**Product:** steerable drive wheel unit for automated guided vehicles (AGVs)

**Who needs it**
- Small and mid-sized AGV builders, who buy through drive dealers.
- They want one unit that carries, drives, steers and brakes, bolted in as delivered.
- We expect to build 400 a year.

**Performance**
- Wheel load 1,000 kg, with a side force of 30 % of it in either direction.
- Wheel diameter 220 mm.
- At least 0.9 m/s. Accelerates 1,000 kg at 0.5 m/s² on a level floor.
- Peak torque 240 N m at the wheel and 300 N m in steering.
- Turns on the spot under full load, at 75°/s or faster.
- Steers at least 110° to each side of straight ahead.
- Reports its steering angle at power-up without a homing run, within 0.5°.
- If power fails, stops 1,000 kg from full speed within 0.5 m on the level, and holds it on a 10 % ramp.

**Fit in the vehicle**
- Hangs from a flat face by eight M8 screws on a 220 mm circle, put in from above.
- Floor to mounting face: 310 mm at most.
- The vehicle's plate may cover the whole unit, so nothing rigid may stand above the mounting face. The plate is open over the middle, where the cables come up.
- Everything that turns stays within a 500 mm circle.
- At least 20 mm of ground clearance, the wheel itself apart.
- Mass 60 kg at most.
- 48 V battery supply, 1,400 W rated for both motions together, and a 24 V rail for controls. Motor controllers are in the vehicle.

**Use and service**
- Indoor halls with floor dust and the odd puddle. Mostly driving, with steering in bursts.
- A worn tread is changed without opening or draining the drive.
- A dead vehicle can be pushed away after simple work with hand tools.

The designer's answer:

**What the floor does to the unit**

The wheel carries 1,000 kg, or 9.81 kN, and 30 % of that sideways is 2.94 kN at the floor. The side force matters more than it looks, because it acts a long way below the steering bearing.

Turning on the spot scrubs the tread. For a line contact of width w the torque is friction × load × w/4. With a 90 mm tread that is 155 N m at a friction of 0.7 and 220 N m at 1. The rounded edges take a little off and the patch's length adds about as much; I round the first up to 160. A 120 mm tread would need 294 N m on a grippy floor, with nothing left below 300, so I stay at 90.

Driving takes about 22 N m to roll, at 2 % resistance, and 1,000 × 0.5 × 0.11 = 55 N m to accelerate.

**Getting under 310 mm**

The wheel uses 220 mm of the height. A traction motor standing over it would have 90 mm to share with the steering bearing. A 28 mm bearing, a 16 mm plate and 13 mm of gaps leave 33 mm, and the stator with its windings is already 44 mm long. Inside the bearing, the motor would fill the cables' opening. So the motor lies level, in line with the axle.

Spur gears beside the wheel would be simpler than gears inside it. But gears 12 and 20 mm wide, with walls, add about 40 mm between wheel and motor. The motor's end would move from 207 to 247 mm from the steering axis, and its rim, 65 mm off the centreline, would sweep a 255 mm radius. The limit is 250. The reduction therefore goes inside the wheel.

The stack is 220 for the wheel, 6 of air, 16 of plate, 7 of air and 28 of slewing ring: 277 mm.

**The wheel and its gears**

Two planetary stages share the ratio. Sun 17 in ring 97 gives 6.71, and sun 20 in ring 76 gives 4.8, together 32.19. A 48 V, 1,000 W motor with 3.2 N m at 3,000 rpm then gives 3.2 × 32.19 × 0.94 = 96.8 N m, which I rate at 96, and 1.07 m/s. At 65 A instead of 26 it should give 8 N m, and 242 at the wheel.

The vehicle's weight should not pass through the gears. Two 130 × 165 thin-section bearings stand round the ring gear housing, with their centres 36 mm apart. The side force adds 2.94 × 110 / 36 = 9.0 kN to the 4.9 kN on one of them. That makes 13.9 kN on a bearing rated at 43.

Both ring gears are 42CrMo4, broached right through, so each must be open at both ends. That is why the second is a separate piece. They stay at 30 HRC to keep their shape, which leaves softer flanks against case-hardened planets.

The tread is 7.5 mm of TPU, moulded on a grooved aluminium rim that slides on the steel hub. Eight M6 screws hold the rim, and four others keep the output carrier shut when it comes off.

**Stopping without power**

A brake at the wheel would have to hold the full torque. On the motor shaft 8 N m is enough: × 32.19 it becomes 257 N m. The ramp needs 108. On the level it slows 1,000 kg at 2.3 m/s², so 1.07 m/s is gone in 0.25 m plus the closing time. The brake closes by springs. With the motor's lid off, two M5 screws draw its plate back, and the vehicle rolls.

**The bracket**

One ductile iron casting joins wheel, motor and plate. Above the wheel's housing, its smallest section is at the roots of the two feet, each about 40 × 26 mm. Standing, the load acts 63 mm from the middle of the web: 618 N m. Side force away from the motor adds 2.94 × 188 = 553 N m. Over 9,000 mm³ that is 130 MPa, 135 with the direct load. I estimate 150 at the R16 fillet, against a yield of 320. Reversing the side force swings it by about 70 either way, against a notched fatigue limit of 134. Sand casting suits 400 a year, and gives the gussets and the cable window without welding.

**Steering round an open middle**

A central pivot would stand where the cables must rise. A ball ring leaves a 120 mm bore and takes tilt in one row. The side force acts 261.5 mm below the balls, so the tilt is 770 N m. With 36 balls on a 176 mm circle, the worst one sees 272 + 486 = 758 N along the axis, about 1.1 kN at 45° contact, before its share of the side force itself.

The outer ring is fixed and carries 88 teeth. A 22-tooth pinion on the plate runs round it, driven by a 50:1 gearhead, so steering is 200:1. A 400 W motor with 1.27 N m gives 1.27 × 200 × 0.9 = 229 N m at 90°/s. The drive is limited to 300 N m, which is 77 at a gearhead rated for 110.

The gearhead's shaft is the tighter limit. At 300 N m the teeth push with 2.4 kN, 34.5 mm above its face. That is 83 N m about the face. Its 4,000 N peak rating at mid-shaft, 23 mm up, allows 92, but the lasting 2,500 N allows only 57. Scrubbing makes 45 at 160 N m and 61 at 220. So the peak, and scrubbing on the grippiest floor, are for bursts only.

The motor must hang, since nothing may stand above the face. It ends 28 mm from the floor, the lowest point beside the wheel.

A second pinion drives a multi-turn absolute encoder. It reads the fixed ring directly, so play in the gearhead does not count. The 0.2 mm of tooth play at 132 mm radius is 0.09°.

Switches trip at ±126° and steel pins stop the plate at ±135°. With this range a slip ring for 65 A is needless. The leads turn with the plate and lie in the bore. The vehicle's torsion-rated loom takes up the turning over 750 mm of free length. A guard keeps the leads off the tread.

**Making and assembling 400 a year**

Most pieces are round and are turned, and the seats on the shafts and round the wheel bearings are ground. External gears are hobbed and the plate is laser-cut, then milled. Only the ball spacers, 14,400 a year, are needed in numbers that clearly justify a mould; the tread and the ring seals need one whatever the number.

Hub gear and motor are built separately and set on the bracket from opposite sides. Oil goes in, then the wheel slides on. The plate follows with steering drive and encoder, the cables are led up and tied, and the slewing ring closes the stack. The pinions go on last, from above.

**Check against the brief**

- Wheel load and side force: met by the wheel bearings, 13.9 of 43 kN, and the bracket, 150 of 320 MPa. The slewing ring isn't shown: its tracks' hardness must be set and the full ball load checked against it, and the plate's bending worked out. Bracket and slewing ring to be load-tested.
- Wheel diameter: met, 220 mm.
- Speed and acceleration: met, 1.07 m/s, and 77 N m needed of 96.
- Peak torques: 242 N m at the wheel and, at 15 A, 312 in steering, the second in bursts. The margins are too thin to count without the motors' peak torque curves, which must be had before release.
- Turning on the spot: met at a friction of 0.7, with 160 N m of the 229 rated, at 90°/s. At a friction of 1 the tread takes 220, which leaves 9 for the slewing ring and its seals; to be tested.
- Steering range: met, ±126° to the switches.
- Steering angle: absolute at power-up; 0.09° of tooth play, total error to be tested.
- Power failure: ramp met; 0.25 m of the 0.5 leaves the brake about 0.2 s to close, to be tested.
- Mounting: met, eight M8 on 220 mm. The highest rigid parts end 1.5 mm below the face; only the loose leads rise past it, in the open middle.
- Height: met, 277 mm.
- Turning circle: met, 445 mm at the plate's corners.
- Ground clearance: met, 28 mm, about 27 under load. The wheel's own rim stands out 14 mm beside the tread on the free side, only 7.5 mm up, and can touch a kerb or a bump there; the buyer must say if the halls have any.
- Mass: budgeted at 48 kg, while adding up the pieces gives about 54. Both are under 60; to be weighed.
- Supply: met, 48 V, 1,000 + 400 W; the brake, the angle encoder and the switches use the 24 V.
- Dust and puddles: the wheel drive is sealed, but the steering teeth are open, to be tested and covered if they wear. The steering motor and the angle encoder still need a protection class.
- Tread change and pushing: met.

Some weak spots stay open. The stop pins have no buffer, and a hit at full speed would overload the gearhead, so they need one; the switches must also be proved at low speed first. Steering has no brake; whether the wheel may swing when power fails is to be asked of the buyer. The steering motor's 400 W is a 60-minute rating, which suits bursts but not endless scrubbing. The life of the unhardened ring gears is still to be worked out, from their flank and root stresses.

design.py (build123d, millimetres) builds the pieces and their assembly, and ends with product, the parts list, where each made piece names the folder of its shop programs. Its other words: bodies: what moves as one, the first standing still; joins: how the copies of a body hold; joints: a tree, each at 0 in the pose drawn; stops: copies that meet at the end of a range; couples: gears, screws, belts and cables; cables: drawn only; order: each copy with the way it comes from, and how far; show: about six seconds of the product at work; stands: false if it is held, hung or bolted down; mounted: what a wall, door or bench holds; planet: wheels on a carrier; part_of: the larger machine; carries: the load of its use; yearly: how many are made in a year; spec: the ratings, loads, sizes and flows of such a product; drives: what moves each axis; tools: tool points with their payload; unit: two parts of one bought reducer or screw. Part 1 of 4:

FILE: design.py
"""AGV steering drive wheel unit: a 220 mm wheel with a planetary hub drive under a toothed slewing ring."""
import math
from collections import namedtuple

from build123d import *


# ---------------------------------------------------------------- standards and drawing aids
PITCH = {3: 0.5, 4: 0.7, 5: 0.8, 6: 1, 8: 1.25, 10: 1.5}  # ISO 261 coarse threads
CLEARANCE = {3: 3.4, 4: 4.5, 5: 5.5, 6: 6.6, 8: 9, 10: 11}  # ISO 273 medium holes
CAP_HEAD = {3: (5.5, 2.5), 4: (7, 3), 5: (8.5, 4), 6: (10, 5), 8: (13, 6), 10: (16, 8)}  # ISO 4762: head, key
BUTTON_HEAD, WASHER_3 = (5.7, 1.65, 2), (3.2, 7, 0.5)  # ISO 7380 M3: head, height, key; ISO 7089 M3
SUNK_HEAD = {5: (11.2, 3), 6: (13.44, 4)}  # ISO 10642: head, key
EDGE, LEAD_IN, MOUTH = 0.5, 1, 0.3  # chamfers: plain edges, seats, mouths of tapped and reamed holes
PILOT_PLAY, GLUE_PLAY, GRIP, HUB_GRIP = 0.04, 0.05, 0.012, 0.04  # on the diameter; the grips make the m5 and N7 seats of small bearings and of the wheel's
SHAFT_PLAY, SLIP, SPLINE_PLAY = 0.02, 0.01, 0.25  # of keyed shafts, of journals that are pushed into their bearings by hand, and over the tips of splines
PIN_GRIP = 0.02  # the hole that keeps a dowel is reamed this much small
SLOT_PLAY, SLOT_RUN = 0.06, 1  # a dowel's slot is this much wider than the dowel, and this much longer than wide
UNDERCUT, UNDERCUT_R, UNDERCUT_DEEP = None, 0.5, 0.2  # marks the foot of a ground shoulder, where the wheel runs out
WHEEL_ROOM = 2  # the same in a ground bore
REAM_STOCK, DRILL_POINT = 0.2, 140
PRESSURE_ANGLE = 20
CORD, CORD_GROOVE, CORD_DEPTH = 2, 2.8, 1.5  # O-rings, squeezed by a quarter
UP, DOWN = (0, 0, 1), (0, 0, -1)
ON_BASE = (Align.CENTER, Align.CENTER, Align.MIN)

# A pattern of holes. kind: drill, tap, ream, flat (counterbore) or sink (countersink, d across its mouth).
Holes = namedtuple("Holes", "kind d depth at along through pitch", defaults=(False, None))
# Slots for dowels. Each points at the centre, where a pilot or a dowel in a round hole locates the piece, so that it only keeps the piece from turning.
Slots = namedtuple("Slots", "dowel depth at along through centre", defaults=(False, (0, 0)))
Gear = namedtuple("Gear", "module teeth backlash")
Bearing = namedtuple("Bearing", "bore outside width")
Needles = namedtuple("Needles", "bore outside width needle count wall")
Circlip = namedtuple("Circlip", "groove slot thick lug back hole gap")
Gland = namedtuple("Gland", "thread reach spanner high nose bore")
Key = namedtuple("Key", "width in_shaft in_hub")


def polar(radius, angle, *z):
    return (radius * math.cos(math.radians(angle)), radius * math.sin(math.radians(angle)), *z)


def circle_of(diameter, count, first, z):
    return [polar(diameter / 2, first + k * 360 / count, z) for k in range(count)]


def both_sides(*points):
    return [(side * x, *rest) for x, *rest in points for side in (-1, 1)]


def tip_of(gear):
    return gear.module * (gear.teeth + 2)


def key_of(shaft):
    """DIN 6885 for shafts of 12 to 17, and of 17 to 22."""
    return Key(5, 3, 2.3) if shaft <= 17 else Key(6, 3.5, 2.8)


def pitch_of(holes):
    return holes.pitch or PITCH[holes.d]


def first_drill(holes):
    """Diameter and full depth of the drill that opens a hole."""
    if holes.kind == "tap":
        return round(holes.d - pitch_of(holes) + 0.001, 1), holes.depth + 2 * pitch_of(holes)
    if holes.kind == "ream":
        return round(holes.d - REAM_STOCK, 1), holes.depth + 1
    return holes.d, holes.depth


def bores(*patterns):
    """What the drills, taps, reamers and counterbores of these patterns take away."""
    solids = []
    for h in patterns:
        r, (drill, deep) = h.d / 2, first_drill(h)
        mouth = [(r + MOUTH, 0), (r, -MOUTH)] if h.kind in ("tap", "ream") and h.d <= 12 else [(r, 0)]
        if h.kind == "sink":
            wall = [(r, 0), (0, -r)]
        elif h.through or h.kind == "flat":
            wall = [*mouth, (r, -h.depth), (0, -h.depth)]
        else:
            step = [(r, -h.depth)] if drill != h.d else []
            wall = [*mouth, *step, (drill / 2, -h.depth), (drill / 2, -deep), (0, -deep - drill / 2 / math.tan(math.radians(DRILL_POINT / 2)))]
        with BuildPart() as one:
            with BuildSketch(Plane.XZ):
                Polygon((0, 0), *dict.fromkeys(wall), align=None)
            revolve(axis=Axis.Z)
        solids += [one.part.solid().moved(Plane(origin=p, z_dir=-Vector(h.along)).location) for p in h.at]
    return solids


def slot_mouths(pattern):
    """The plane of each slot's mouth, with x along the slot."""
    return [Plane(origin=p, x_dir=Vector(p[:2]) - Vector(pattern.centre), z_dir=-Vector(pattern.along)) for p in pattern.at]


def slots(pattern):
    """What the cutter and the chamfer mill take away for these slots."""
    width = pattern.dowel + SLOT_PLAY
    with BuildPart() as one:
        with BuildSketch():
            SlotOverall(width + SLOT_RUN, width)
        extrude(amount=-pattern.depth)
        with BuildSketch():
            SlotOverall(width + SLOT_RUN + 2 * MOUTH, width + 2 * MOUTH)
        extrude(amount=-MOUTH, taper=45)
    return [one.part.solid().moved(mouth.location) for mouth in slot_mouths(pattern)]


def corners(profile):
    """The (radius, z) points of a turned profile whose corners are (diameter, z), (diameter, z, chamfer) or (diameter, z, UNDERCUT)."""
    points, out = [Vector(p[0] / 2, p[1]) for p in profile], []
    for k, (p, given) in enumerate(zip(points, profile)):
        near = (points[k - 1], points[(k + 1) % len(points)])
        out += [p + (q - p).normalized() * given[2] for q in near] if any(given[2:]) else [p]
    return [(round(p.X, 4), round(p.Y, 4)) for p in out]


def undercuts(profile):
    """(diameter, z, way) of each undercut shoulder; way leads from the shoulder along its seat."""
    return [(p[0], p[1], math.copysign(1, before[1] + after[1] - 2 * p[1])) for before, p, after in zip(profile, profile[1:], profile[2:]) if p[2:] == (UNDERCUT,)]


def section(profile):
    with BuildSketch(Plane.XZ) as half:
        Polygon(*corners(profile), align=None)
        for d, z, way in undercuts(profile):
            with Locations((d / 2 - UNDERCUT_DEEP, z + way * UNDERCUT_R)):
                SlotOverall(4 * UNDERCUT_R, 2 * UNDERCUT_R, align=(Align.MIN, Align.CENTER), mode=Mode.SUBTRACT)
    return half.sketch


def groove(seat, floor, start, width):
    """Corners of a square groove in a seat; width runs the way the profile does."""
    return [(seat, start), (floor, start), (floor, start + width), (seat, start + width)]


def flank(gear, inner, outer, steps=6):
    """(radius, angle from the tooth's middle) along an involute flank."""
    pitch, angle = gear.module * gear.teeth / 2, math.radians(PRESSURE_ANGLE)
    base = pitch * math.cos(angle)
    half = (math.pi * gear.module / 2 - gear.backlash) / (2 * pitch) + math.tan(angle) - angle
    low, high = (math.sqrt(max((r / base) ** 2 - 1, 0)) for r in (inner, outer))
    rolls = [low + (high - low) * k / steps for k in range(steps + 1)]
    points = [(base * math.hypot(1, t), math.degrees(half - t + math.atan(t))) for t in rolls]
    return [(inner, points[0][1])] * (inner < base) + points


def toothed(gear, inner=None, outer=None):
    """The outline of a spur gear with a tooth on +x, or of the room inside an internal gear."""
    inner, outer = inner or gear.module * (gear.teeth - 2.5) / 2, outer or tip_of(gear) / 2
    side, step, edges = flank(gear, inner, outer), 360 / gear.teeth, []
    for k in range(gear.teeth):
        rise, fall = ([polar(r, k * step + way * a) for r, a in side] for way in (-1, 1))
        for run in (rise, fall):
            edges += [Edge.make_line(*run[:2])] * (len(run) > 7) + [Edge.make_spline([Vector(p) for p in run[-7:]])]
        edges.append(Edge.make_three_point_arc(rise[-1], polar(outer, k * step), fall[-1]))
        edges.append(Edge.make_three_point_arc(fall[0], polar(inner, (k + 0.5) * step), polar(inner, (k + 1) * step - side[0][1])))
    return Face(Wire(edges))


def gaps(gear, z):
    """What the hob takes out of a blank, as a sketch at height z."""
    with BuildSketch(Plane.XY.offset(z)) as cut:
        Circle(tip_of(gear) / 2 + 1)
        add(toothed(gear, outer=tip_of(gear) / 2 + 0.1 * gear.module), mode=Mode.SUBTRACT)
    return cut.sketch


def keyway(shaft, middle, length):
    """The sketch of a closed keyway's floor, on the +x side of a shaft."""
    key = key_of(shaft)
    with BuildSketch(Plane(origin=(shaft / 2 - key.in_shaft, 0, middle), x_dir=UP, z_dir=(1, 0, 0))) as floor:
        SlotOverall(length, key.width)
    return floor.sketch


def hub_keyway(bore, length):
    """What the broach takes out of a hub, on the +x side of its bore."""
    key = key_of(bore)
    with BuildPart() as slot:
        Box(bore / 2 + key.in_hub, key.width, length, align=(Align.MIN, Align.CENTER, Align.MIN))
    return slot.part


# ---------------------------------------------------------------- standard parts
B688, B6001, B6002, B6202, B6204 = Bearing(8, 16, 5), Bearing(12, 28, 8), Bearing(15, 32, 9), Bearing(15, 35, 11), Bearing(20, 47, 14)
B61826, WHEEL_BALL, WHEEL_BALLS = Bearing(130, 165, 18), 9.5, 28
HK1010, HK1516 = Needles(10, 14, 10, 1.5, 18, 0.5), Needles(15, 21, 16, 2, 20, 1)
AS1024, AS1528 = Bearing(10, 24, 1), Bearing(15, 28, 1)  # thrust washers
HUB_SEAL, SHAFT_SEAL = Bearing(140, 165, 12), Bearing(20, 35, 7)  # DIN 3760
CLIP_14, CLIP_15 = Circlip(13.4, 1.1, 1, 3.5, 2.1, 1.7, 3.3), Circlip(14.3, 1.1, 1, 3.6, 2.2, 1.7, 3.3)  # DIN 471
CLIP_10, CLIP_21 = Circlip(9.6, 1.1, 1, 3.3, 1.8, 1.5, 2.4), Circlip(20, 1.3, 1.2, 4.1, 2.7, 2, 3.8)  # DIN 471
CLIP_32 = Circlip(33.7, 1.3, 1.2, 5.4, 3.2, 2.5, 6.6)  # DIN 472
WAVE_OD, WAVE_ID, WAVE_T, WAVE_HIGH = 34.6, 29, 0.4, 1.7
GLAND_16, GLAND_12, GLAND_PITCH, GLAND_INSERT = Gland(16, 6, 19, 14, 27, 10), Gland(12, 6, 15, 11, 21, 7), 1.5, 6
POWER_D, CORE_D, PTC_D, SIGNAL_D, WIRE_D, SENSOR_D, THIN_D = 9, 3.5, 1.2, 4.5, 3.2, 3, 2.2  # cables and leads
BRAKE_PAIR = ((WIRE_D, 1.4), (THIN_D, -1.8))  # each lead and its place in the gland
P_CLIP_D, P_CLIP_W, P_CLIP_T, P_CLIP_LINER, P_CLIP_SCREW, P_CLIP_END = 10, 12, 0.8, 1.5, 13, 19
P_CLIP_BEND, P_CLIP_HOLE, P_CLIP_RUN, P_CLIP_ARC = 1.5, 5.3, 5.34, 285
MAGNET_D, MAGNET_T = 6, 2.5
STANDOFF_H, STANDOFF_STUD, STANDOFF_DEEP = 5, 6, 3.5
FERRULE_D, FERRULE_L = 3.6, 11
OIL_PLUG, OIL_PITCH, OIL_PLUG_L, OIL_COLLAR, OIL_COLLAR_T = 10, 1, 8, 14, 3  # DIN 908
OIL_RING = Bearing(10.2, 14, 1)  # DIN 7603
BREATHER_HEX, BREATHER_HEX_H, BREATHER_H, BREATHER_BORE = 14, 4, 11, 4
STRAP_W, STRAP_T, STRAP_HEAD = 4.8, 1.3, (8, 7.9, 5.6)  # cable tie
BOARD_PLUG, BOARD_PLUG_IN = (4.5, 15.4, 4.15), (1.2, 15.4, 2)  # JST GHR-11V-S: what stands out of its socket, and what goes in

# ---------------------------------------------------------------- wheel and heights
WHEEL_D, TREAD_W = 220, 90
TREAD_T, TREAD_EDGE = 7.5, 3  # the rated load squashes it by a tenth
AXLE_Z = WHEEL_D / 2
PLATE_Z, PLATE_T = 226, 16  # underside and thickness
PLATE_TOP = PLATE_Z + PLATE_T
RING_GAP = 7  # between plate and gear ring
RING_Z = PLATE_TOP + RING_GAP

# ---------------------------------------------------------------- slewing ring
RING_GEAR, PINION_GEAR = Gear(3, 88, 0.1), Gear(3, 22, 0.1)
RING_H, RING_TEETH_H = 28, 23
RING_FACE_D, RING_SEAL_D, RING_BORE = 253, 185, 179
RING_SEAL_TOP, RING_SEAL_LOW, SEAL_GROOVE_D, SEAL_GROOVE = 6.5, 4, 191, 2  # depths of the seal seats and the groove at the foot of each
RING_PCD, RING_HOLE_TURN = 220, 21.3
STEERED = 2.7
RING_TURN = -STEERED - RING_HOLE_TURN
TRACK_D, TRACK_UP, BALL_D, BALLS = 176, 12.5, 12, 36
TRACK_R, TRACK_OFFSET = 6.3, 0.2  # gothic arch for four-point contact
TRACK_Z = RING_Z + TRACK_UP
LOADING_GAP = 4  # degrees of the track that stay free, so that the last ball passes its spacers
BALL_STEP = (360 - LOADING_GAP) / BALLS
RING_THREADS = Holes("tap", 8, RING_H, circle_of(RING_PCD, 8, RING_HOLE_TURN, RING_H), DOWN, True)  # the vehicle's face
GEAR_RING = [(RING_SEAL_D, 0, EDGE), (tip_of(RING_GEAR), 0, MOUTH), (tip_of(RING_GEAR), RING_TEETH_H, MOUTH), (RING_FACE_D, RING_TEETH_H),
             (RING_FACE_D, RING_H, EDGE), (RING_SEAL_D, RING_H, EDGE), *groove(RING_SEAL_D, SEAL_GROOVE_D, RING_H - RING_SEAL_TOP + SEAL_GROOVE, -SEAL_GROOVE)[:3],
             (RING_BORE, RING_H - RING_SEAL_TOP), (RING_BORE, RING_SEAL_LOW), *groove(RING_SEAL_D, SEAL_GROOVE_D, RING_SEAL_LOW, -SEAL_GROOVE)[1:]]

BORE, INNER_D, INNER_PCD = 120, 173, 145
INNER_H, INNER_DROP, INNER_SINK = 29.5, 3, 8  # its top lies 1.5 under the vehicle's face; 4.4 of wall stay between track and counterbores
INNER_Z = RING_Z - INNER_DROP
INNER_TRACK = TRACK_Z - INNER_Z
SPACER_D, SPACER_PILOT, SPACER_SEAT = 170, 126, 2
SPACER_Z = PLATE_TOP - SPACER_SEAT
SPACER_T = INNER_Z - SPACER_Z
PLUG_ANGLE, PLUG_PIN_R, PLUG_PIN, NIPPLE_ANGLE = 67.5, 74.5, 5, 112.5
PLUG_D, PLUG_FROM, PLUG_L, PLUG_RELIEF, PLUG_PLAY, PLUG_PIN_L = 14, 60.5, 25, 0.2, 0.2, 24
INNER_RING = [(SPACER_PILOT, 0, EDGE), (INNER_D, 0, LEAD_IN), (INNER_D, INNER_H, EDGE), (BORE, INNER_H, LEAD_IN), (BORE, SPACER_SEAT + 0.5), (SPACER_PILOT, SPACER_SEAT + 0.5)]
INNER_HOLES = Holes("drill", CLEARANCE[8], INNER_H, circle_of(INNER_PCD, 8, 0, INNER_H), DOWN, True)
INNER_SINKS = Holes("flat", 14, INNER_SINK, INNER_HOLES.at, DOWN)
INNER_MOUTHS = Holes("sink", INNER_SINKS.d + 2 * MOUTH, 0, INNER_HOLES.at, DOWN)
INNER_PIN_HOLE = Holes("ream", PLUG_PIN - PIN_GRIP, INNER_H, [polar(PLUG_PIN_R, PLUG_ANGLE, INNER_H)], DOWN, True)
LOADING_HOLE = Holes("ream", PLUG_D, 29, [polar(INNER_D / 2, PLUG_ANGLE, INNER_TRACK)], polar(-1, PLUG_ANGLE, 0), True)
GREASE_WAY = Holes("drill", 3, 28, [polar(BORE / 2 - 0.5, NIPPLE_ANGLE, INNER_TRACK)], polar(1, NIPPLE_ANGLE, 0), True)
NIPPLE_THREAD = Holes("tap", 6, 8.5, GREASE_WAY.at, GREASE_WAY.along)
SPACER_RING = [(BORE, 0, EDGE), (SPACER_D - PILOT_PLAY, 0, EDGE), (SPACER_D - PILOT_PLAY, SPACER_T, EDGE), (SPACER_PILOT - PILOT_PLAY, SPACER_T),
               (SPACER_PILOT - PILOT_PLAY, SPACER_T + SPACER_SEAT, EDGE), (BORE, SPACER_T + SPACER_SEAT, EDGE)]
SPACER_HOLES = Holes("drill", CLEARANCE[8], SPACER_T, circle_of(INNER_PCD, 8, 0, SPACER_T), DOWN, True)
PLUG = [(0, 0), (PLUG_D - PLUG_PLAY, 0, EDGE), (PLUG_D - PLUG_PLAY, PLUG_L, EDGE), (0, PLUG_L)]
PLUG_HOLE = Holes("drill", PLUG_PIN + 0.2, PLUG_D + 1, [(0, PLUG_D / 2 + 0.5, PLUG_PIN_R - PLUG_FROM)], (0, -1, 0), True)
PLUG_THREAD = Holes("tap", 5, 6, [(0, 0, 0)], UP)  # for pulling it
SEAL_H, SEAL_LIP, SEAL_LIP_T, SEAL_LIP_D = 3.6, 1.9, 1, 172  # the lip is stretched over the inner ring
SEAL_FOOT_D, SEAL_FOOT = 189, 2.4  # squeezed by a sixth in its groove, which it fills to 80 %
RING_SEAL = [(SEAL_FOOT_D, 0, MOUTH), (SEAL_FOOT_D, SEAL_FOOT, MOUTH), (RING_SEAL_D, SEAL_FOOT), (RING_SEAL_D, SEAL_H), (RING_BORE, SEAL_H), (SEAL_LIP_D, SEAL_LIP + SEAL_LIP_T),
             (SEAL_LIP_D, SEAL_LIP), (RING_BORE, SEAL_LIP), (RING_BORE, 0)]
CUP_D, CUP_L, CUP_BORE, CUP_R, CUP_PLAY, CUP_DRAFT = 10.6, 7.4, 4, 6.2, 0.1, 1  # ball spacer

# ---------------------------------------------------------------- steering limits
STOP_ANGLE, SWITCH_ANGLE = 135, 126
BLOCK_R, BLOCK_L, BLOCK_W, BLOCK_T, BLOCK_CORNER, BLOCK_SCREWS = 112, 40, 20, 6, 2, 22
BLOCK_ANGLE = RING_HOLE_TURN - 90
STOP_PIN, STOP_PIN_L = 10, 22
SWITCH_R, SWITCH_D, SWITCH_L, SWITCH_GAP = 111, 8, 40, 1
STOP_PINS = both_sides(polar(BLOCK_R, STOP_ANGLE - 90 + math.degrees(math.asin((BLOCK_L + STOP_PIN) / 2 / BLOCK_R))))
SWITCHES = both_sides(polar(SWITCH_R, SWITCH_ANGLE - 90 + math.degrees(math.asin(BLOCK_L / 2 / SWITCH_R))))
BLOCK_HOLES = Holes("drill", CLEARANCE[6], BLOCK_T, [(0, side * BLOCK_SCREWS / 2, 0) for side in (-1, 1)], UP, True)
BLOCK_SINKS = Holes("sink", SUNK_HEAD[6][0], 0, BLOCK_HOLES.at, UP)
RING_BLOCK_THREADS = Holes("tap", 6, 12, [tuple(Vector(BLOCK_R, y, 0).rotate(Axis.Z, BLOCK_ANGLE)) for _, y, _ in BLOCK_HOLES.at], UP)

# ---------------------------------------------------------------- pinions, steering drive and angle encoder
PINION_R, PINION_ANGLE = RING_GEAR.module * (RING_GEAR.teeth + PINION_GEAR.teeth) / 2, 41
PINIONS = both_sides(polar(PINION_R, PINION_ANGLE))  # drive, encoder
DRIVE_BORE, IDLER_BORE, PINION_WALL, PINION_TEETH_H = 22, 16, 8, 24
PINION_SEAT, SHAFT_TOP = 6, 40  # above the plate's underside
DRIVE_COLLAR, IDLER_COLLAR, DRIVE_KEY_L, IDLER_KEY_L = 30, 20, 28, 25
PINION_TOP = RING_Z + RING_TEETH_H
PINION_H = PINION_TOP - PLATE_Z - PINION_SEAT
PINION_KEY_AT = (PINION_SEAT + SHAFT_TOP) / 2
CAP_D, DRIVE_CAP_T, ENCODER_CAP_T = 40, 3, 2
CAP_PILOT, CAP_SINK_D, CAP_SINK = 5, 10.5, 4.5  # the screw's head stays 1.5 under the vehicle's face


def pinion_profile(bore):
    hub, teeth_from = bore + 2 * PINION_WALL, PINION_H - PINION_TEETH_H
    return [(bore, 0, EDGE), (hub, 0, EDGE), (hub, teeth_from), (tip_of(PINION_GEAR), teeth_from, EDGE), (tip_of(PINION_GEAR), PINION_H, EDGE), (bore, PINION_H, EDGE)]


def cap_profile(bore, thick, screw, *mouth):
    return [(CLEARANCE[screw], -CAP_PILOT), (bore - 0.1, -CAP_PILOT, EDGE), (bore - 0.1, 0), (CAP_D, 0), (CAP_D, thick, EDGE), *mouth]


DRIVE_CAP = cap_profile(DRIVE_BORE, DRIVE_CAP_T, 5, (CLEARANCE[5], DRIVE_CAP_T, (SUNK_HEAD[5][0] - CLEARANCE[5]) / 2))
ENCODER_CAP = cap_profile(IDLER_BORE, ENCODER_CAP_T, 6, (CAP_SINK_D, ENCODER_CAP_T, MOUTH), (CAP_SINK_D, ENCODER_CAP_T - CAP_SINK), (CLEARANCE[6], ENCODER_CAP_T - CAP_SINK))
GEARHEAD_PILOT, GEARHEAD_PCD = 68, 80  # face of a size 90 gearhead
CORNER_PILOT, CORNER_PILOT_H, CORNER_PCD = 52, 4, 62  # face of the idler
CORNER_WELL, CORNER_WELL_H = 72, 6
GEARHEAD_D, GEARHEAD_L, ADAPTER_L, GEARHEAD_RATIO = 90, 70, 24, 50
SERVO_SQUARE, SERVO_PILOT, SERVO_PCD, SERVO_SHAFT, SERVO_SHAFT_L = 80, 70, 90, 14, 30  # face of a size 80 servo motor
SERVO_FLANGE, SERVO_L, SERVO_CAP_L, SERVO_LEADS, SERVO_SIGNAL, SHORT_KEY_L, SERVO_KEY_AT = 8, 104, 20, -72, -94, 16, 18
SERVO_Z = PLATE_Z - GEARHEAD_L - ADAPTER_L
GEARHEAD_THREADS = Holes("tap", 6, 13, circle_of(GEARHEAD_PCD, 4, 0, 0), DOWN)
ADAPTER_THREADS = Holes("tap", 5, 15, circle_of(SERVO_PCD, 4, 45, SERVO_Z - PLATE_Z), UP)
GEARHEAD_END_THREAD = Holes("tap", 5, 13, [(0, 0, SHAFT_TOP)], DOWN)
IDLER_D, IDLER_FLANGE_D, IDLER_FLANGE, IDLER_L, IDLER_SHOULDER, IDLER_ROOM = 54, 76, 13, 48, 27, 36
IDLER_SEAT, IDLER_NECK, IDLER_END, IDLER_PCD = -2 * B6002.width, -22, -33, 46
COUPLING_D, COUPLING_L, COUPLING_TOP, COUPLING_SCREWS, STUB, STUB_FLAT = 19, 22, -24, (-4, -18), 6, 0.5
ENCODER_D, ENCODER_L, ENCODER_PILOT, ENCODER_PCD, ENCODER_SHAFT_L = 38, 40, 20, 28, 15
ENCODER_PLATE_T, ENCODER_PLATE_PILOT, ENCODER_OUTLET = 4, 2, -30
ENCODER_Z = PLATE_Z - IDLER_L - ENCODER_PLATE_T
IDLER_HOUSING = [(IDLER_ROOM, -IDLER_L, EDGE), (IDLER_D, -IDLER_L, EDGE), (IDLER_D, -IDLER_FLANGE), (IDLER_FLANGE_D, -IDLER_FLANGE, EDGE), (IDLER_FLANGE_D, 0, EDGE),
                 (CORNER_PILOT - PILOT_PLAY, 0), (CORNER_PILOT - PILOT_PLAY, CORNER_PILOT_H, EDGE), (B6002.outside, CORNER_PILOT_H, EDGE),
                 *groove(B6002.outside, CLIP_32.groove, CLIP_32.slot, -CLIP_32.slot), (B6002.outside, IDLER_SEAT), (IDLER_SHOULDER, IDLER_SEAT),
                 (IDLER_SHOULDER, IDLER_NECK), (IDLER_ROOM, IDLER_NECK)]
IDLER_THREADS = Holes("tap", 5, IDLER_FLANGE, circle_of(CORNER_PCD, 4, 0, 0), DOWN, True)
IDLER_END_THREADS = Holes("tap", 3, 8, circle_of(IDLER_PCD, 4, 45, -IDLER_L), UP)
IDLER_KEY_HOLE = Holes("drill", 6, 10, [(IDLER_D / 2, 0, COUPLING_TOP + COUPLING_SCREWS[1])], (-1, 0, 0), True)  # for the coupling's key
IDLER_SHAFT = [(0, IDLER_END), (STUB - SHAFT_PLAY, IDLER_END, MOUTH), (STUB - SHAFT_PLAY, IDLER_NECK, UNDERCUT), (B6002.bore + GRIP, IDLER_NECK, EDGE),
               *groove(B6002.bore + GRIP, CLIP_15.groove, IDLER_SEAT - CLIP_15.slot, CLIP_15.slot), (B6002.bore + GRIP, 0, UNDERCUT), (IDLER_COLLAR, 0), (IDLER_COLLAR, PINION_SEAT),
               (IDLER_BORE - SHAFT_PLAY, PINION_SEAT, UNDERCUT), (IDLER_BORE - SHAFT_PLAY, SHAFT_TOP, EDGE), (0, SHAFT_TOP)]
IDLER_SHAFT_THREAD = Holes("tap", 6, 14, [(0, 0, SHAFT_TOP)], DOWN)
ENCODER_PLATE_H = ENCODER_PLATE_T + ENCODER_PLATE_PILOT
ENCODER_PLATE = [(ENCODER_PILOT, 0, EDGE), (IDLER_D, 0, EDGE), (IDLER_D, ENCODER_PLATE_T, MOUTH), (IDLER_ROOM - PILOT_PLAY, ENCODER_PLATE_T),
                 (IDLER_ROOM - PILOT_PLAY, ENCODER_PLATE_H, MOUTH), (ENCODER_PILOT, ENCODER_PLATE_H, MOUTH)]
ENCODER_PLATE_RIM = Holes("drill", CLEARANCE[3], ENCODER_PLATE_T, circle_of(IDLER_PCD, 4, 45, 0), UP, True)
ENCODER_PLATE_HOLES = Holes("drill", CLEARANCE[3], ENCODER_PLATE_H, circle_of(ENCODER_PCD, 3, 0, 0), UP, True)
ENCODER_THREADS = Holes("tap", 3, 6, ENCODER_PLATE_HOLES.at, DOWN)

# ---------------------------------------------------------------- bracket (z runs from the wheel's side to the motor's)
BRACKET_Y, BRACKET_T, BRACKET_W, BRACKET_CORNER, BRACKET_BORE = 50, 26, 146, 24, 106
BRACKET_PAD, BRACKET_WAIST = 132, 49  # the motor's pad is milled down level with the web, which narrows above the waist
BRACKET_TOP = PLATE_Z - AXLE_Z
FOOT_OUT, FOOT_IN, FOOT_L, FOOT_NECK, FOOT_TIP, FOOT_FILLET = 68, 28, 74, 25, 20, 16
FOOT_ROOT = 38  # the feet run down to the web as gussets: 150 MPa at their roots under the rated load with its side force away from the motor, 75 standing
WINDOW_FLOOR, WINDOW_CORNER, CAST_DRAFT = 78, 10, 1.5
FOOT_SCREWS, FOOT_DOWELS = both_sides((44, 86), (44, 112)), both_sides((59, 112))  # x, y under the plate
HOUSING_PCD, HOUSING_SINK, MOTOR_PCD = 124, 8.5, 145
DOWEL, DOWEL_L = 8, 20
FOOT_MOUTHS = [(x, BRACKET_TOP, y - BRACKET_Y) for x, y in FOOT_SCREWS]
ROOT_THREADS = Holes("tap", 10, 22, FOOT_MOUTHS[:2], (0, -1, 0))  # blind, so that the gussets' roots stay whole
TIP_THREADS = Holes("tap", 10, 28, FOOT_MOUTHS[2:], (0, -1, 0), True)
FOOT_DOWEL_HOLES = Holes("ream", DOWEL - PIN_GRIP, DOWEL_L / 2, [(x, BRACKET_TOP, y - BRACKET_Y) for x, y in FOOT_DOWELS], (0, -1, 0))
BRACKET_HOLES = Holes("drill", CLEARANCE[8], BRACKET_T, circle_of(HOUSING_PCD, 8, 22.5, 0), UP, True)
BRACKET_SINKS = Holes("flat", 14, HOUSING_SINK, circle_of(HOUSING_PCD, 8, 22.5, BRACKET_T), DOWN)
BRACKET_DOWEL_HOLES = Holes("ream", DOWEL - PIN_GRIP, BRACKET_T, circle_of(HOUSING_PCD, 2, 0, 0), UP, True)
BRACKET_THREADS = Holes("tap", 8, BRACKET_T, circle_of(MOTOR_PCD, 4, 45, 0), UP, True)
GUARD_W, GUARD_H, GUARD_T, GUARD_CORNER, GUARD_UP = 130, 34, 2, 5, 93  # the guard keeps the leads in the window off the tread
TONGUE_W, TONGUE_L, TONGUE_FROM, TONGUE_BEND, TONGUE_LEAN = 44, 15, 19, 2, 20  # its tongue holds them off the edge of the plate's bore
STRAP_AT, STRAP_X, STRAP_HOLE = 9, 15, 5.5
TONGUE = Pos(0, TONGUE_FROM, -TONGUE_BEND) * Rot(-TONGUE_LEAN, 0, 0) * Pos(0, 0, TONGUE_BEND)
BUNDLE = [(STRAP_X - STRAP_T / 2, -GUARD_T), (STRAP_X - STRAP_T / 2, 7), (3, POWER_D)]  # half the room inside the cable tie
GUARD_HOLES = Holes("drill", CLEARANCE[4], GUARD_T, both_sides((58, 10, 0)), UP, True)
BRACKET_GUARD_THREADS = Holes("tap", 4, 10, [(x, GUARD_UP + y, 0) for x, y, _ in GUARD_HOLES.at], UP)

# ---------------------------------------------------------------- plate
PLATE_R, PLATE_W, PLATE_BACK, PLATE_CORNER = 152, 350, 164, 42
PLATE_CORNERS = both_sides((PLATE_W / 2 - PLATE_CORNER, PLATE_BACK - PLATE_CORNER))
PLATE_SINK, CLIP_X, CLIP_Y = 5, 50, 142
BORE_EDGE = 3  # chamfer where the leads come in
FLOOR_EDGE = 41  # the floor of the bore ends here, and the leads come up behind it
FLOOR_D, FLOOR_T, FLOOR_SEAT_D, FLOOR_SEAT = 131, 2, 132, 1.7  # the spacer ring squeezes its rim
FLOOR_EARS, FLOOR_EAR, FLOOR_NOTCH = circle_of(FLOOR_D, 2, 22.5, 0), 9, 10  # two ears in notches of the seat keep the opening over the leads
PLATE_RING_THREADS = Holes("tap", 8, PLATE_T - SPACER_SEAT, circle_of(INNER_PCD, 8, 0, PLATE_T - SPACER_SEAT), DOWN, True)


def corner_holes(centre, threads):
    return Holes("drill", CLEARANCE[threads.d], PLATE_T - CORNER_WELL_H, [(centre[0] + x, centre[1] + y, PLATE_T - CORNER_WELL_H) for x, y, _ in threads.at], DOWN, True)


PLATE_GEARHEAD_HOLES, PLATE_CORNER_HOLES = corner_holes(PINIONS[0], GEARHEAD_THREADS), corner_holes(PINIONS[1], IDLER_THREADS)
PLATE_GEARHEAD_SINKS = Holes("flat", 11, CORNER_WELL_H, [(x, y, PLATE_T) for x, y, _ in PLATE_GEARHEAD_HOLES.at], DOWN)
PLATE_PILOTS = list(zip(PINIONS, (GEARHEAD_PILOT, CORNER_PILOT)))
PLATE_FOOT_HOLES = Holes("drill", CLEARANCE[10], PLATE_T, [(*p, PLATE_T) for p in FOOT_SCREWS], DOWN, True)
PLATE_FOOT_SINKS = Holes("flat", 18, PLATE_SINK, PLATE_FOOT_HOLES.at, DOWN)
PLATE_DOWEL_HOLE = Holes("ream", DOWEL, PLATE_T, [(*FOOT_DOWELS[0], PLATE_T)], DOWN, True)
PLATE_DOWEL_SLOT = Slots(DOWEL, PLATE_T, [(*FOOT_DOWELS[1], PLATE_T)], DOWN, True, FOOT_DOWELS[0])
PLATE_STOP_HOLES = Holes("ream", STOP_PIN - PIN_GRIP, PLATE_T, [(*p, PLATE_T) for p in STOP_PINS], DOWN, True)
PLATE_SWITCH_THREADS = Holes("tap", SWITCH_D, PLATE_T, [(*p, PLATE_T) for p in SWITCHES], DOWN, True, 1)
PLATE_CLIP_THREADS = Holes("tap", 5, 10, both_sides((CLIP_X, CLIP_Y + P_CLIP_SCREW, 0)), UP)

# ---------------------------------------------------------------- hub and planetary gearing
SUN_1, PLANET_1, ANNULUS_1 = Gear(1, 17, 0.05), Gear(1, 40, 0.05), Gear(1, 97, -0.05)
SUN_2, PLANET_2, ANNULUS_2 = Gear(1.25, 20, 0.06), Gear(1.25, 28, 0.06), Gear(1.25, 76, -0.06)
RATIO_1, RATIO_2 = 1 + ANNULUS_1.teeth / SUN_1.teeth, 1 + ANNULUS_2.teeth / SUN_2.teeth  # 32.19 together
ORBIT_1, ORBIT_2 = SUN_1.module * (SUN_1.teeth + PLANET_1.teeth), SUN_2.module * (SUN_2.teeth + PLANET_2.teeth)
PLANET_ANGLES, PLANET_1_W, PLANET_2_W, END_FLOAT = (0, 120, 240), 12, 20, 0.2
HUB_D, HUB_END, HUB_RIB, HUB_RIB_D, HUB_PCD, HUB_DOWEL, HUB_DOWEL_L = 190, TREAD_W / 2, 9, 157, 178, 6, 16
HUB_SEAT, HUB_JOURNAL = B61826.outside - HUB_GRIP, HUB_D - 2 * PILOT_PLAY
HUB = [(HUB_SEAT, -HUB_END, LEAD_IN), (HUB_JOURNAL, -HUB_END, LEAD_IN), (HUB_JOURNAL, HUB_END, EDGE), (HUB_SEAT, HUB_END, LEAD_IN),
       *groove(HUB_SEAT, B61826.outside + 1, HUB_RIB + WHEEL_ROOM, -WHEEL_ROOM)[:3],
       (HUB_RIB_D, HUB_RIB, EDGE), (HUB_RIB_D, -HUB_RIB, EDGE), *groove(HUB_SEAT, B61826.outside + 1, -HUB_RIB, -WHEEL_ROOM)[1:]]
WHEEL_SCREWS, CARRIER_SCREWS, HUB_DOWELS, JACKS = (8, 22.5), (4, 0), (2, 45), (2, 135)  # count and first angle; the carrier's screws keep the gears shut while the wheel is off
HUB_WHEEL_THREADS = Holes("tap", 6, 18, circle_of(HUB_PCD, *WHEEL_SCREWS, -HUB_END), UP)
HUB_CARRIER_THREADS = Holes("tap", 6, 18, circle_of(HUB_PCD, *CARRIER_SCREWS, -HUB_END), UP)
HUB_DOWEL_HOLES = Holes("ream", HUB_DOWEL - PIN_GRIP, HUB_DOWEL_L / 2, circle_of(HUB_PCD, *HUB_DOWELS, -HUB_END), UP)
HUB_SEAL_Y = HUB_END - 1.5

OUTPUT_RIM, OUTPUT_PILOT, OUTPUT_FACE, OUTPUT_BOSS, OUTPUT_DISH, OUTPUT_FLOOR, OUTPUT_CORD, CLOSING_BORE = 8, 7, 12, 90, 162, -4, 2.2, 22
OUTPUT_D = HUB_D - 0.5
OUTPUT_CARRIER = [(CLOSING_BORE, OUTPUT_FLOOR, LEAD_IN), (OUTPUT_DISH, OUTPUT_FLOOR), (OUTPUT_DISH, -OUTPUT_RIM, EDGE), (OUTPUT_D, -OUTPUT_RIM, LEAD_IN), (OUTPUT_D, 0, EDGE),
                  (HUB_SEAT - PILOT_PLAY, 0), *groove(HUB_SEAT - PILOT_PLAY, B61826.outside - 2 * CORD_DEPTH, OUTPUT_CORD, CORD_GROOVE),
                  (HUB_SEAT - PILOT_PLAY, OUTPUT_PILOT, EDGE), (OUTPUT_BOSS, OUTPUT_PILOT), (OUTPUT_BOSS, OUTPUT_FACE, EDGE), (B6001.outside - GRIP, OUTPUT_FACE, EDGE),
                  (B6001.outside - GRIP, OUTPUT_FACE - B6001.width), (CLOSING_BORE, OUTPUT_FACE - B6001.width)]
PIN_2_SHANK, PIN_1_SHANK, PIN_SHANK_L, PIN_END = 12, 8, 15, 1.8
PIN_2_PRESS, PIN_1_PRESS = 0.04, 0.03  # twice the tolerance of their reamed holes
CLOSING_D, CLOSING_T, CLOSING_PCD, CLOSING_PILOT, CLOSING_CORD = 52, 4, 40, 7, 2.2
OUTPUT_PIN_HOLES = Holes("ream", PIN_2_SHANK, OUTPUT_FACE - OUTPUT_FLOOR, circle_of(ORBIT_2, 3, 0, OUTPUT_FACE), DOWN, True)
OUTPUT_HOLES = Holes("drill", CLEARANCE[6], OUTPUT_RIM, circle_of(HUB_PCD, *CARRIER_SCREWS, -OUTPUT_RIM), UP, True)
OUTPUT_WHEEL_HOLES = OUTPUT_HOLES._replace(at=circle_of(HUB_PCD, *WHEEL_SCREWS, -OUTPUT_RIM))
OUTPUT_DOWEL_SLOTS = Slots(HUB_DOWEL, OUTPUT_RIM, circle_of(HUB_PCD, *HUB_DOWELS, 0), DOWN, True)
OUTPUT_JACK_THREADS = Holes("tap", 6, OUTPUT_RIM, circle_of(HUB_PCD, *JACKS, -OUTPUT_RIM), UP, True)  # two of its screws press the carrier off here
# Gears, needles and wheel bearings run in 0.12 l of gear oil ISO VG 150. With one plug at the top the other marks the level; at the bottom it drains.
OIL_PCD, OIL_ANGLES = 144, (60, 180)
OUTPUT_OIL_THREADS = Holes("tap", OIL_PLUG, OUTPUT_PILOT - OUTPUT_FLOOR, [polar(OIL_PCD / 2, a, OUTPUT_FLOOR) for a in OIL_ANGLES], UP, True, OIL_PITCH)
OUTPUT_THREADS = Holes("tap", 4, 8, circle_of(CLOSING_PCD, 3, 60, OUTPUT_FLOOR), UP)
CLOSING_PLATE = [(0, -CLOSING_T), (CLOSING_D, -CLOSING_T, LEAD_IN), (CLOSING_D, 0, MOUTH), (CLOSING_BORE - PILOT_PLAY, 0),
                 *groove(CLOSING_BORE - PILOT_PLAY, CLOSING_BORE - 2 * CORD_DEPTH, CLOSING_CORD, CORD_GROOVE), (CLOSING_BORE - PILOT_PLAY, CLOSING_PILOT, EDGE), (0, CLOSING_PILOT)]
CLOSING_HOLES = Holes("drill", CLEARANCE[4], CLOSING_T, circle_of(CLOSING_PCD, 3, 60, -CLOSING_T), UP, True)
BREATHER_THREAD = Holes("tap", OIL_PLUG, CLOSING_T + CLOSING_PILOT, [(0, 0, -CLOSING_T)], UP, True, OIL_PITCH)  # the gears breathe through the open sun bearing
RIM_D, RIM_FLANGE, RIM_FACE = WHEEL_D - 2 * TREAD_T, 6, -HUB_END - OUTPUT_RIM
RIM_GROOVES, RIM_GROOVE_STEP, RIM_GROOVE_W, RIM_GROOVE_DEEP = 5, 16, 3, 1  # they key the tread
RIM_KEYS = [p for k in range(RIM_GROOVES) for p in groove(RIM_D, RIM_D - 2 * RIM_GROOVE_DEEP, (k - RIM_GROOVES // 2) * RIM_GROOVE_STEP - RIM_GROOVE_W / 2, RIM_GROOVE_W)]
WHEEL_RIM = [(OUTPUT_DISH, RIM_FACE - RIM_FLANGE, EDGE), (RIM_D, RIM_FACE - RIM_FLANGE, LEAD_IN), *RIM_KEYS, (RIM_D, HUB_END), (HUB_D, HUB_END, LEAD_IN), (HUB_D, RIM_FACE), (OUTPUT_DISH, RIM_FACE, EDGE)]
RIM_HOLES = Holes("drill", CLEARANCE[6], RIM_FLANGE, circle_of(HUB_PCD, *WHEEL_SCREWS, RIM_FACE - RIM_FLANGE), UP, True)
RIM_HEAD_HOLES = Holes("drill", 11, RIM_FLANGE, circle_of(HUB_PCD, *CARRIER_SCREWS, RIM_FACE - RIM_FLANGE), UP, True)
STAGE_2_Y = OUTPUT_FACE - HUB_END  # the output carrier's inner face
SPLINE_FROM, SPLINE_L, SPLINE_D, SPLINE_MINOR, SUN_2_STUB, SUN_2_STUB_L, SUN_2_COLLAR = 26, 12, 26, 23.5, 21, 3.5, 0.8
SPLINE = Gear(SUN_2.module, SUN_2.teeth, -0.02)
CARRIER_D, CARRIER_T, CARRIER_WELL = 78, 16, 32
CARRIER_Y = STAGE_2_Y + SPLINE_FROM
STAGE_1_Y = CARRIER_Y + CARRIER_T  # the first carrier's inner face
SPLINE_TO = SPLINE_FROM + SPLINE_L
SUN_2_L = SPLINE_TO + SUN_2_STUB_L
SUN_2_SEAT = SUN_2_L - B688.width
SUN_FLOAT = 0.5  # end play of the second sun between the output carrier and the rotor shaft
SUN_JOURNAL, PILOT_JOURNAL, WHEEL_JOURNAL = B6001.bore - SLIP, B688.bore - SLIP, B61826.bore - SLIP
SECOND_SUN = [(0, -B6001.width), (SUN_JOURNAL, -B6001.width, EDGE), (SUN_JOURNAL, 0, UNDERCUT), (B6001.bore + 4, 0), (B6001.bore + 4, SUN_2_COLLAR), (tip_of(SUN_2), SUN_2_COLLAR, EDGE),
              (tip_of(SUN_2), SPLINE_FROM), (SPLINE_D, SPLINE_FROM), (SPLINE_D, SPLINE_TO, MOUTH), (CLIP_21.groove, SPLINE_TO), (CLIP_21.groove, SPLINE_TO + CLIP_21.slot),
              (SUN_2_STUB, SPLINE_TO + CLIP_21.slot), (SUN_2_STUB, SUN_2_L, MOUTH), (B688.outside - GRIP, SUN_2_L, MOUTH), (B688.outside - GRIP, SUN_2_SEAT),
              (B688.outside - 3, SUN_2_SEAT), (B688.outside - 3, SUN_2_SEAT - 2), (0, SUN_2_SEAT - 2)]
FIRST_CARRIER = [(SPLINE_MINOR, 0), (CARRIER_D, 0, EDGE), (CARRIER_D, CARRIER_T, EDGE), (CARRIER_WELL, CARRIER_T, EDGE), (CARRIER_WELL, SPLINE_L), (SPLINE_MINOR, SPLINE_L)]
CARRIER_PIN_HOLES = Holes("ream", PIN_1_SHANK, CARRIER_T, circle_of(ORBIT_1, 3, 0, CARRIER_T), DOWN, True)


def planet_profile(gear, needles, width):
    return [(needles.outside - GRIP, 0, EDGE), (tip_of(gear), 0, MOUTH), (tip_of(gear), width, MOUTH), (needles.outside - GRIP, width, EDGE)]


def pin_journal(washer, width):
    return width + 2 * washer.width + END_FLOAT


def pin_profile(shank, washer, width, clip):
    """The pin is pressed in bare; washers and planet go on over its chamfered end, and a circlip keeps them."""
    journal = pin_journal(washer, width)
    return [(0, -PIN_SHANK_L), (shank, -PIN_SHANK_L, EDGE), (shank, 0, UNDERCUT), (washer.bore, 0), *groove(washer.bore, clip.groove, journal, clip.slot),
            (washer.bore, journal + clip.slot + PIN_END, EDGE), (0, journal + clip.slot + PIN_END)]


FIRST_PLANET, SECOND_PLANET = planet_profile(PLANET_1, HK1010, PLANET_1_W), planet_profile(PLANET_2, HK1516, PLANET_2_W)
FIRST_PIN, SECOND_PIN = pin_profile(PIN_1_SHANK + PIN_1_PRESS, AS1024, PLANET_1_W, CLIP_10), pin_profile(PIN_2_SHANK + PIN_2_PRESS, AS1528, PLANET_2_W, CLIP_15)
# The ring gear housing and the second ring gear are drawn about the middle of the wheel. Each is open at both ends for its broach.
WHEEL_BEARING_END, WHEEL_FLOAT = HUB_RIB + B61826.width, 0.1
HOUSING_END, HOUSING_PILOT, HOUSING_MOUTH, HOUSING_BORE = -WHEEL_BEARING_END - WHEEL_FLOAT, 4, 100, 110
HOUSING_SHOULDER, SEAL_LEAD_ANGLE = 135, 25  # the hub seal's lips slide up this cone, DIN 3760
HUB_SEAL_TRACK = WHEEL_BEARING_END + (HUB_SEAL.bore - HOUSING_SHOULDER) / 2 / math.tan(math.radians(SEAL_LEAD_ANGLE))
RING_2_D, RING_2_FLANGE, RING_2_PCD, RING_2_SINK, RING_2_DOWEL, RING_2_DOWEL_L = 138, 9, 120, 5.5, 5, 16  # its flange keeps the wheel bearings on
RING_2_FROM = HOUSING_END - RING_2_FLANGE
ANNULUS_2_TO, ANNULUS_1_TO = STAGE_2_Y + PLANET_2_W + 2, STAGE_1_Y + PLANET_1_W + 2
ANNULUS_1_TIP, ANNULUS_2_TIP = (g.module * (g.teeth - 2) for g in (ANNULUS_1, ANNULUS_2))
ANNULUS_1_ROOT, ANNULUS_2_ROOT = (g.module * (g.teeth + 2.5) for g in (ANNULUS_1, ANNULUS_2))
RING_HOUSING = [(HOUSING_BORE, HOUSING_END, EDGE), (WHEEL_JOURNAL, HOUSING_END, LEAD_IN), (WHEEL_JOURNAL, WHEEL_BEARING_END, UNDERCUT), (HOUSING_SHOULDER, WHEEL_BEARING_END),
                (HUB_SEAL.bore, HUB_SEAL_TRACK), (HUB_SEAL.bore, BRACKET_Y, EDGE), (BRACKET_BORE - PILOT_PLAY, BRACKET_Y, UNDERCUT), (BRACKET_BORE - PILOT_PLAY, BRACKET_Y + HOUSING_PILOT, EDGE),
                (HOUSING_MOUTH, BRACKET_Y + HOUSING_PILOT, LEAD_IN), *groove(HOUSING_MOUTH, HOUSING_MOUTH + 1, ANNULUS_1_TO + 2 * WHEEL_ROOM, -2 * WHEEL_ROOM)[:3],
                (ANNULUS_1_TIP, ANNULUS_1_TO, EDGE), (ANNULUS_1_TIP, STAGE_1_Y), (HOUSING_BORE, STAGE_1_Y)]
SECOND_RING = [(ANNULUS_2_TIP, RING_2_FROM, EDGE), (RING_2_D, RING_2_FROM, EDGE), (RING_2_D, HOUSING_END, EDGE), (HOUSING_BORE - 2 * PILOT_PLAY, HOUSING_END),
               (HOUSING_BORE - 2 * PILOT_PLAY, ANNULUS_2_TO, LEAD_IN), (ANNULUS_2_TIP, ANNULUS_2_TO, EDGE)]
RING_2_HOLES = Holes("drill", CLEARANCE[5], RING_2_FLANGE, circle_of(RING_2_PCD, 6, 0, RING_2_FROM), UP, True)
RING_2_SINKS = Holes("flat", 9.5, RING_2_SINK, RING_2_HOLES.at, UP)
RING_2_DOWEL_SLOTS = Slots(RING_2_DOWEL, RING_2_FLANGE, circle_of(RING_2_PCD, 2, 30, RING_2_FROM), UP, True)
HOUSING_END_THREADS = Holes("tap", 5, 14, [(x, y, HOUSING_END) for x, y, _ in RING_2_HOLES.at], UP)
HOUSING_END_DOWEL_HOLES = Holes("ream", RING_2_DOWEL - PIN_GRIP, RING_2_DOWEL_L / 2, [(x, y, HOUSING_END) for x, y, _ in RING_2_DOWEL_SLOTS.at], UP)
HOUSING_THREADS = Holes("tap", 8, 16, circle_of(HOUSING_PCD, 8, 22.5, BRACKET_Y), DOWN)
HOUSING_DOWEL_SLOTS = Slots(DOWEL, DOWEL_L / 2 + 1, circle_of(HOUSING_PCD, 2, 0, BRACKET_Y), DOWN)

# ---------------------------------------------------------------- traction motor
MOTOR_Y, MOTOR_SQUARE, MOTOR_CORNERS, FLANGE_T, MOTOR_D = BRACKET_Y + BRACKET_T, 130, 166, 10, 130
STATOR_D, STATOR_BORE, STACK, WINDING, WINDING_RIM, SLOTS, AIR_GAP, ROTOR_BORE, POLES, MAGNET_OVER = 110, 68, 30, 7, 2.5, 12, 0.6, 25, 10, 2
TIE_PCD, TIE_TURN, TIE_HOLE, TIE_SINK, LID_TURN = 122, 22.5, 4.8, 4.5, 45
CASE_RING, CASE_CORD, CASE_GROOVE, CASE_GROOVE_DEEP = 112, 1.5, 2, 1.15  # an O-ring in each joint of the case, inside the screws, squeezed by 23 %
NOSE_L, NOSE_CORD, NOSE_LIP, NOSE_SEAL, NOSE_SEAT, NOSE_ROOM, TUBE_PILOT, TUBE_PILOT_L = 44, -35, 24, -40, -31, 88, 110, 3
MOTOR_FLANGE = [(NOSE_LIP, -NOSE_L), (HOUSING_MOUTH - PILOT_PLAY, -NOSE_L, LEAD_IN), *groove(HOUSING_MOUTH - PILOT_PLAY, HOUSING_MOUTH - 2 * CORD_DEPTH, NOSE_CORD, CORD_GROOVE),
                (HOUSING_MOUTH - PILOT_PLAY, 0), (MOTOR_CORNERS, 0, EDGE), (MOTOR_CORNERS, FLANGE_T, EDGE), (TUBE_PILOT, FLANGE_T, EDGE), (TUBE_PILOT, FLANGE_T - TUBE_PILOT_L - 1),
                (NOSE_ROOM, FLANGE_T - TUBE_PILOT_L - 1, LEAD_IN), (NOSE_ROOM, NOSE_SEAT + B6204.width + 1), (B6204.outside, NOSE_SEAT + B6204.width + 1, EDGE), (B6204.outside, NOSE_SEAT),
                (SHAFT_SEAL.outside, NOSE_SEAT, LEAD_IN), (SHAFT_SEAL.outside, NOSE_SEAL), (NOSE_LIP, NOSE_SEAL)]
FLANGE_HOLES = Holes("drill", CLEARANCE[8], FLANGE_T, circle_of(MOTOR_PCD, 4, 45, FLANGE_T), DOWN, True)
FLANGE_TIE_HOLES = Holes("drill", CLEARANCE[4], FLANGE_T, circle_of(TIE_PCD, 4, TIE_TURN, FLANGE_T), DOWN, True)
FLANGE_TIE_SINKS = Holes("flat", 7.5, TIE_SINK, circle_of(TIE_PCD, 4, TIE_TURN, 0), UP)
TUBE_Y, TUBE_L, TUBE_SEAT, TUBE_BORE, GLAND_SEAT = MOTOR_Y + FLANGE_T, 55, 5, STATOR_D + GLUE_PLAY, MOTOR_D / 2 - 1
POWER_AT, POWER_ANGLE = 44, 90
STATOR_GRIP, STATOR_PIN, STATOR_PIN_L = 0.1, 4, 12  # the tube is shrunk on at 160 C and still grips at 100 C; a pin through its wall takes the torque as well
STATOR_SEAT = STATOR_D - STATOR_GRIP
STATOR_Y = TUBE_Y + TUBE_SEAT
MOTOR_TUBE = [(STATOR_D - 3, -TUBE_PILOT_L), (TUBE_PILOT - 2 * PILOT_PLAY, -TUBE_PILOT_L, EDGE), (TUBE_PILOT - 2 * PILOT_PLAY, 0), (MOTOR_D, 0, EDGE), (MOTOR_D, TUBE_L, EDGE),
              (TUBE_BORE, TUBE_L, EDGE), (TUBE_BORE, TUBE_SEAT + STACK + LEAD_IN), (STATOR_SEAT, TUBE_SEAT + STACK), (STATOR_SEAT, TUBE_SEAT), (STATOR_D - 3, TUBE_SEAT)]
TUBE_HOLES = Holes("drill", TIE_HOLE, TUBE_L, circle_of(TIE_PCD, 4, TIE_TURN, TUBE_L), DOWN, True)
TUBE_GLAND = Holes("tap", GLAND_16.thread, 10, [polar(GLAND_SEAT, POWER_ANGLE, POWER_AT)], polar(-1, POWER_ANGLE, 0), True, GLAND_PITCH)
TUBE_PIN_HOLE = Holes("ream", STATOR_PIN - PIN_GRIP, 10, [polar(GLAND_SEAT, POWER_ANGLE, TUBE_SEAT + STACK / 2)], TUBE_GLAND.along, True)
SHIELD_Y, SHIELD_T, SHIELD_PILOT, SHIELD_BOSS, SHIELD_BOSS_L, SHIELD_SEAT, SHIELD_BORE = TUBE_Y + TUBE_L, 6, 2, 46, 10, 3.5, 22
BRAKE_D, BRAKE_L, BRAKE_PCD, BRAKE_HOLE, BRAKE_SLEEVE, BRAKE_DISC, BRAKE_PLATE, BRAKE_GAP = 103, 42.8, 90, 5.3, 9, 7, 6, 0.2
BRAKE_BORE, BRAKE_NECK, BRAKE_NECK_L, BRAKE_WELL, BRAKE_WELL_D, BRAKE_ANGLE = 14, 30, 15, 1.6, 65, 180
BRAKE_HUB, BRAKE_HUB_AT, BRAKE_HUB_L, BRAKE_SPLINE = 25, 1, 18, Gear(1, 24, 0)  # the hub is fast on the shaft, and the disc floats on its splines
BRAKE_SOCKET, BRAKE_SOCKET_MOUTH, BRAKE_PLUG, BRAKE_PLUG_IN = (7, 10, 5.4), 40.5, (4, 9, 5), (5, 8, 3.6)  # on the brake's back
BRAKE_RELEASE = circle_of(BRAKE_PCD, 2, 90, 0)  # with the lid off, two M5 x 35 through these holes draw the plate back, and a dead vehicle can be pushed
BRAKE_RELEASE_THREADS = Holes("tap", 5, BRAKE_PLATE, BRAKE_RELEASE, UP, True)
BRAKE_FACE = SHIELD_T + SHIELD_PILOT
BRAKE_Y = SHIELD_Y + BRAKE_FACE
REAR_SHIELD = [(B6202.outside, -SHIELD_BOSS_L, EDGE), (SHIELD_BOSS, -SHIELD_BOSS_L, EDGE), (SHIELD_BOSS, -SHIELD_PILOT), (STATOR_D, -SHIELD_PILOT, EDGE), (STATOR_D, 0),
               (MOTOR_D, 0, EDGE), (MOTOR_D, SHIELD_T, EDGE), (STATOR_D, SHIELD_T), (STATOR_D, BRAKE_FACE, EDGE), (SHIELD_BORE, BRAKE_FACE, EDGE), (SHIELD_BORE, SHIELD_SEAT),
               (B6202.outside, SHIELD_SEAT)]
SHIELD_HOLES = Holes("drill", TIE_HOLE, SHIELD_T, circle_of(TIE_PCD, 4, TIE_TURN, SHIELD_T), DOWN, True)
SHIELD_BRAKE_THREADS = Holes("tap", 5, BRAKE_FACE + SHIELD_PILOT, circle_of(BRAKE_PCD, 3, BRAKE_ANGLE + 60, BRAKE_FACE), DOWN, True)
BOARD_D, BOARD_T, BOARD_PCD, SIGNAL_ANGLE, SENSOR_GAP = 60, 1.6, 50, 155, 2.7
SOCKET_MOUTH, SOCKET_UP = 27.1, 1.8  # JST GH, 11 ways, on the lid's side of the board
BOARD_Y = BRAKE_Y + BRAKE_L - BRAKE_WELL + STANDOFF_H
BOARD_HOLES = Holes("drill", 3.2, BOARD_T, circle_of(BOARD_PCD, 3, 60, BOARD_T), DOWN, True)
BRAKE_THREADS = Holes("tap", 3, 8, circle_of(BOARD_PCD, 3, SIGNAL_ANGLE - BRAKE_ANGLE + 60, BRAKE_L - BRAKE_WELL), DOWN)
# The cover is a sleeve that stays on the motor with both glands; its lid opens on the plugs, the board and the brake's release.
COVER_Y, COVER_L, COVER_GLANDS_AT, COVER_OUTLETS, LID_T, LID_PILOT = SHIELD_Y + SHIELD_T, 57, 47.5, (BRAKE_ANGLE, SIGNAL_ANGLE), 3, 1.5
BRAKE_COVER = [(TUBE_BORE, 0, EDGE), (MOTOR_D, 0, EDGE), (MOTOR_D, COVER_L, EDGE), (TUBE_BORE, COVER_L, MOUTH)]
COVER_TIE_THREADS = Holes("tap", 4, 15, circle_of(TIE_PCD, 4, TIE_TURN, 0), UP)
COVER_LID_THREADS = Holes("tap", 4, 11, circle_of(TIE_PCD, 4, LID_TURN, COVER_L), DOWN)
COVER_GLANDS = [Holes("tap", GLAND_12.thread, 10, [polar(GLAND_SEAT, a, COVER_GLANDS_AT)], polar(-1, a, 0), True, GLAND_PITCH) for a in COVER_OUTLETS]
COVER_LID = [(0, -LID_PILOT), (STATOR_D, -LID_PILOT, EDGE), (STATOR_D, 0), (MOTOR_D, 0, MOUTH), (MOTOR_D, LID_T, EDGE), (0, LID_T)]
LID_HOLES = Holes("drill", CLEARANCE[4], LID_T, circle_of(TIE_PCD, 4, LID_TURN, LID_T), DOWN, True)
# The rotor shaft is drawn from the shoulder of its front bearing.
SHAFT_Y = MOTOR_Y + NOSE_SEAT + B6204.width
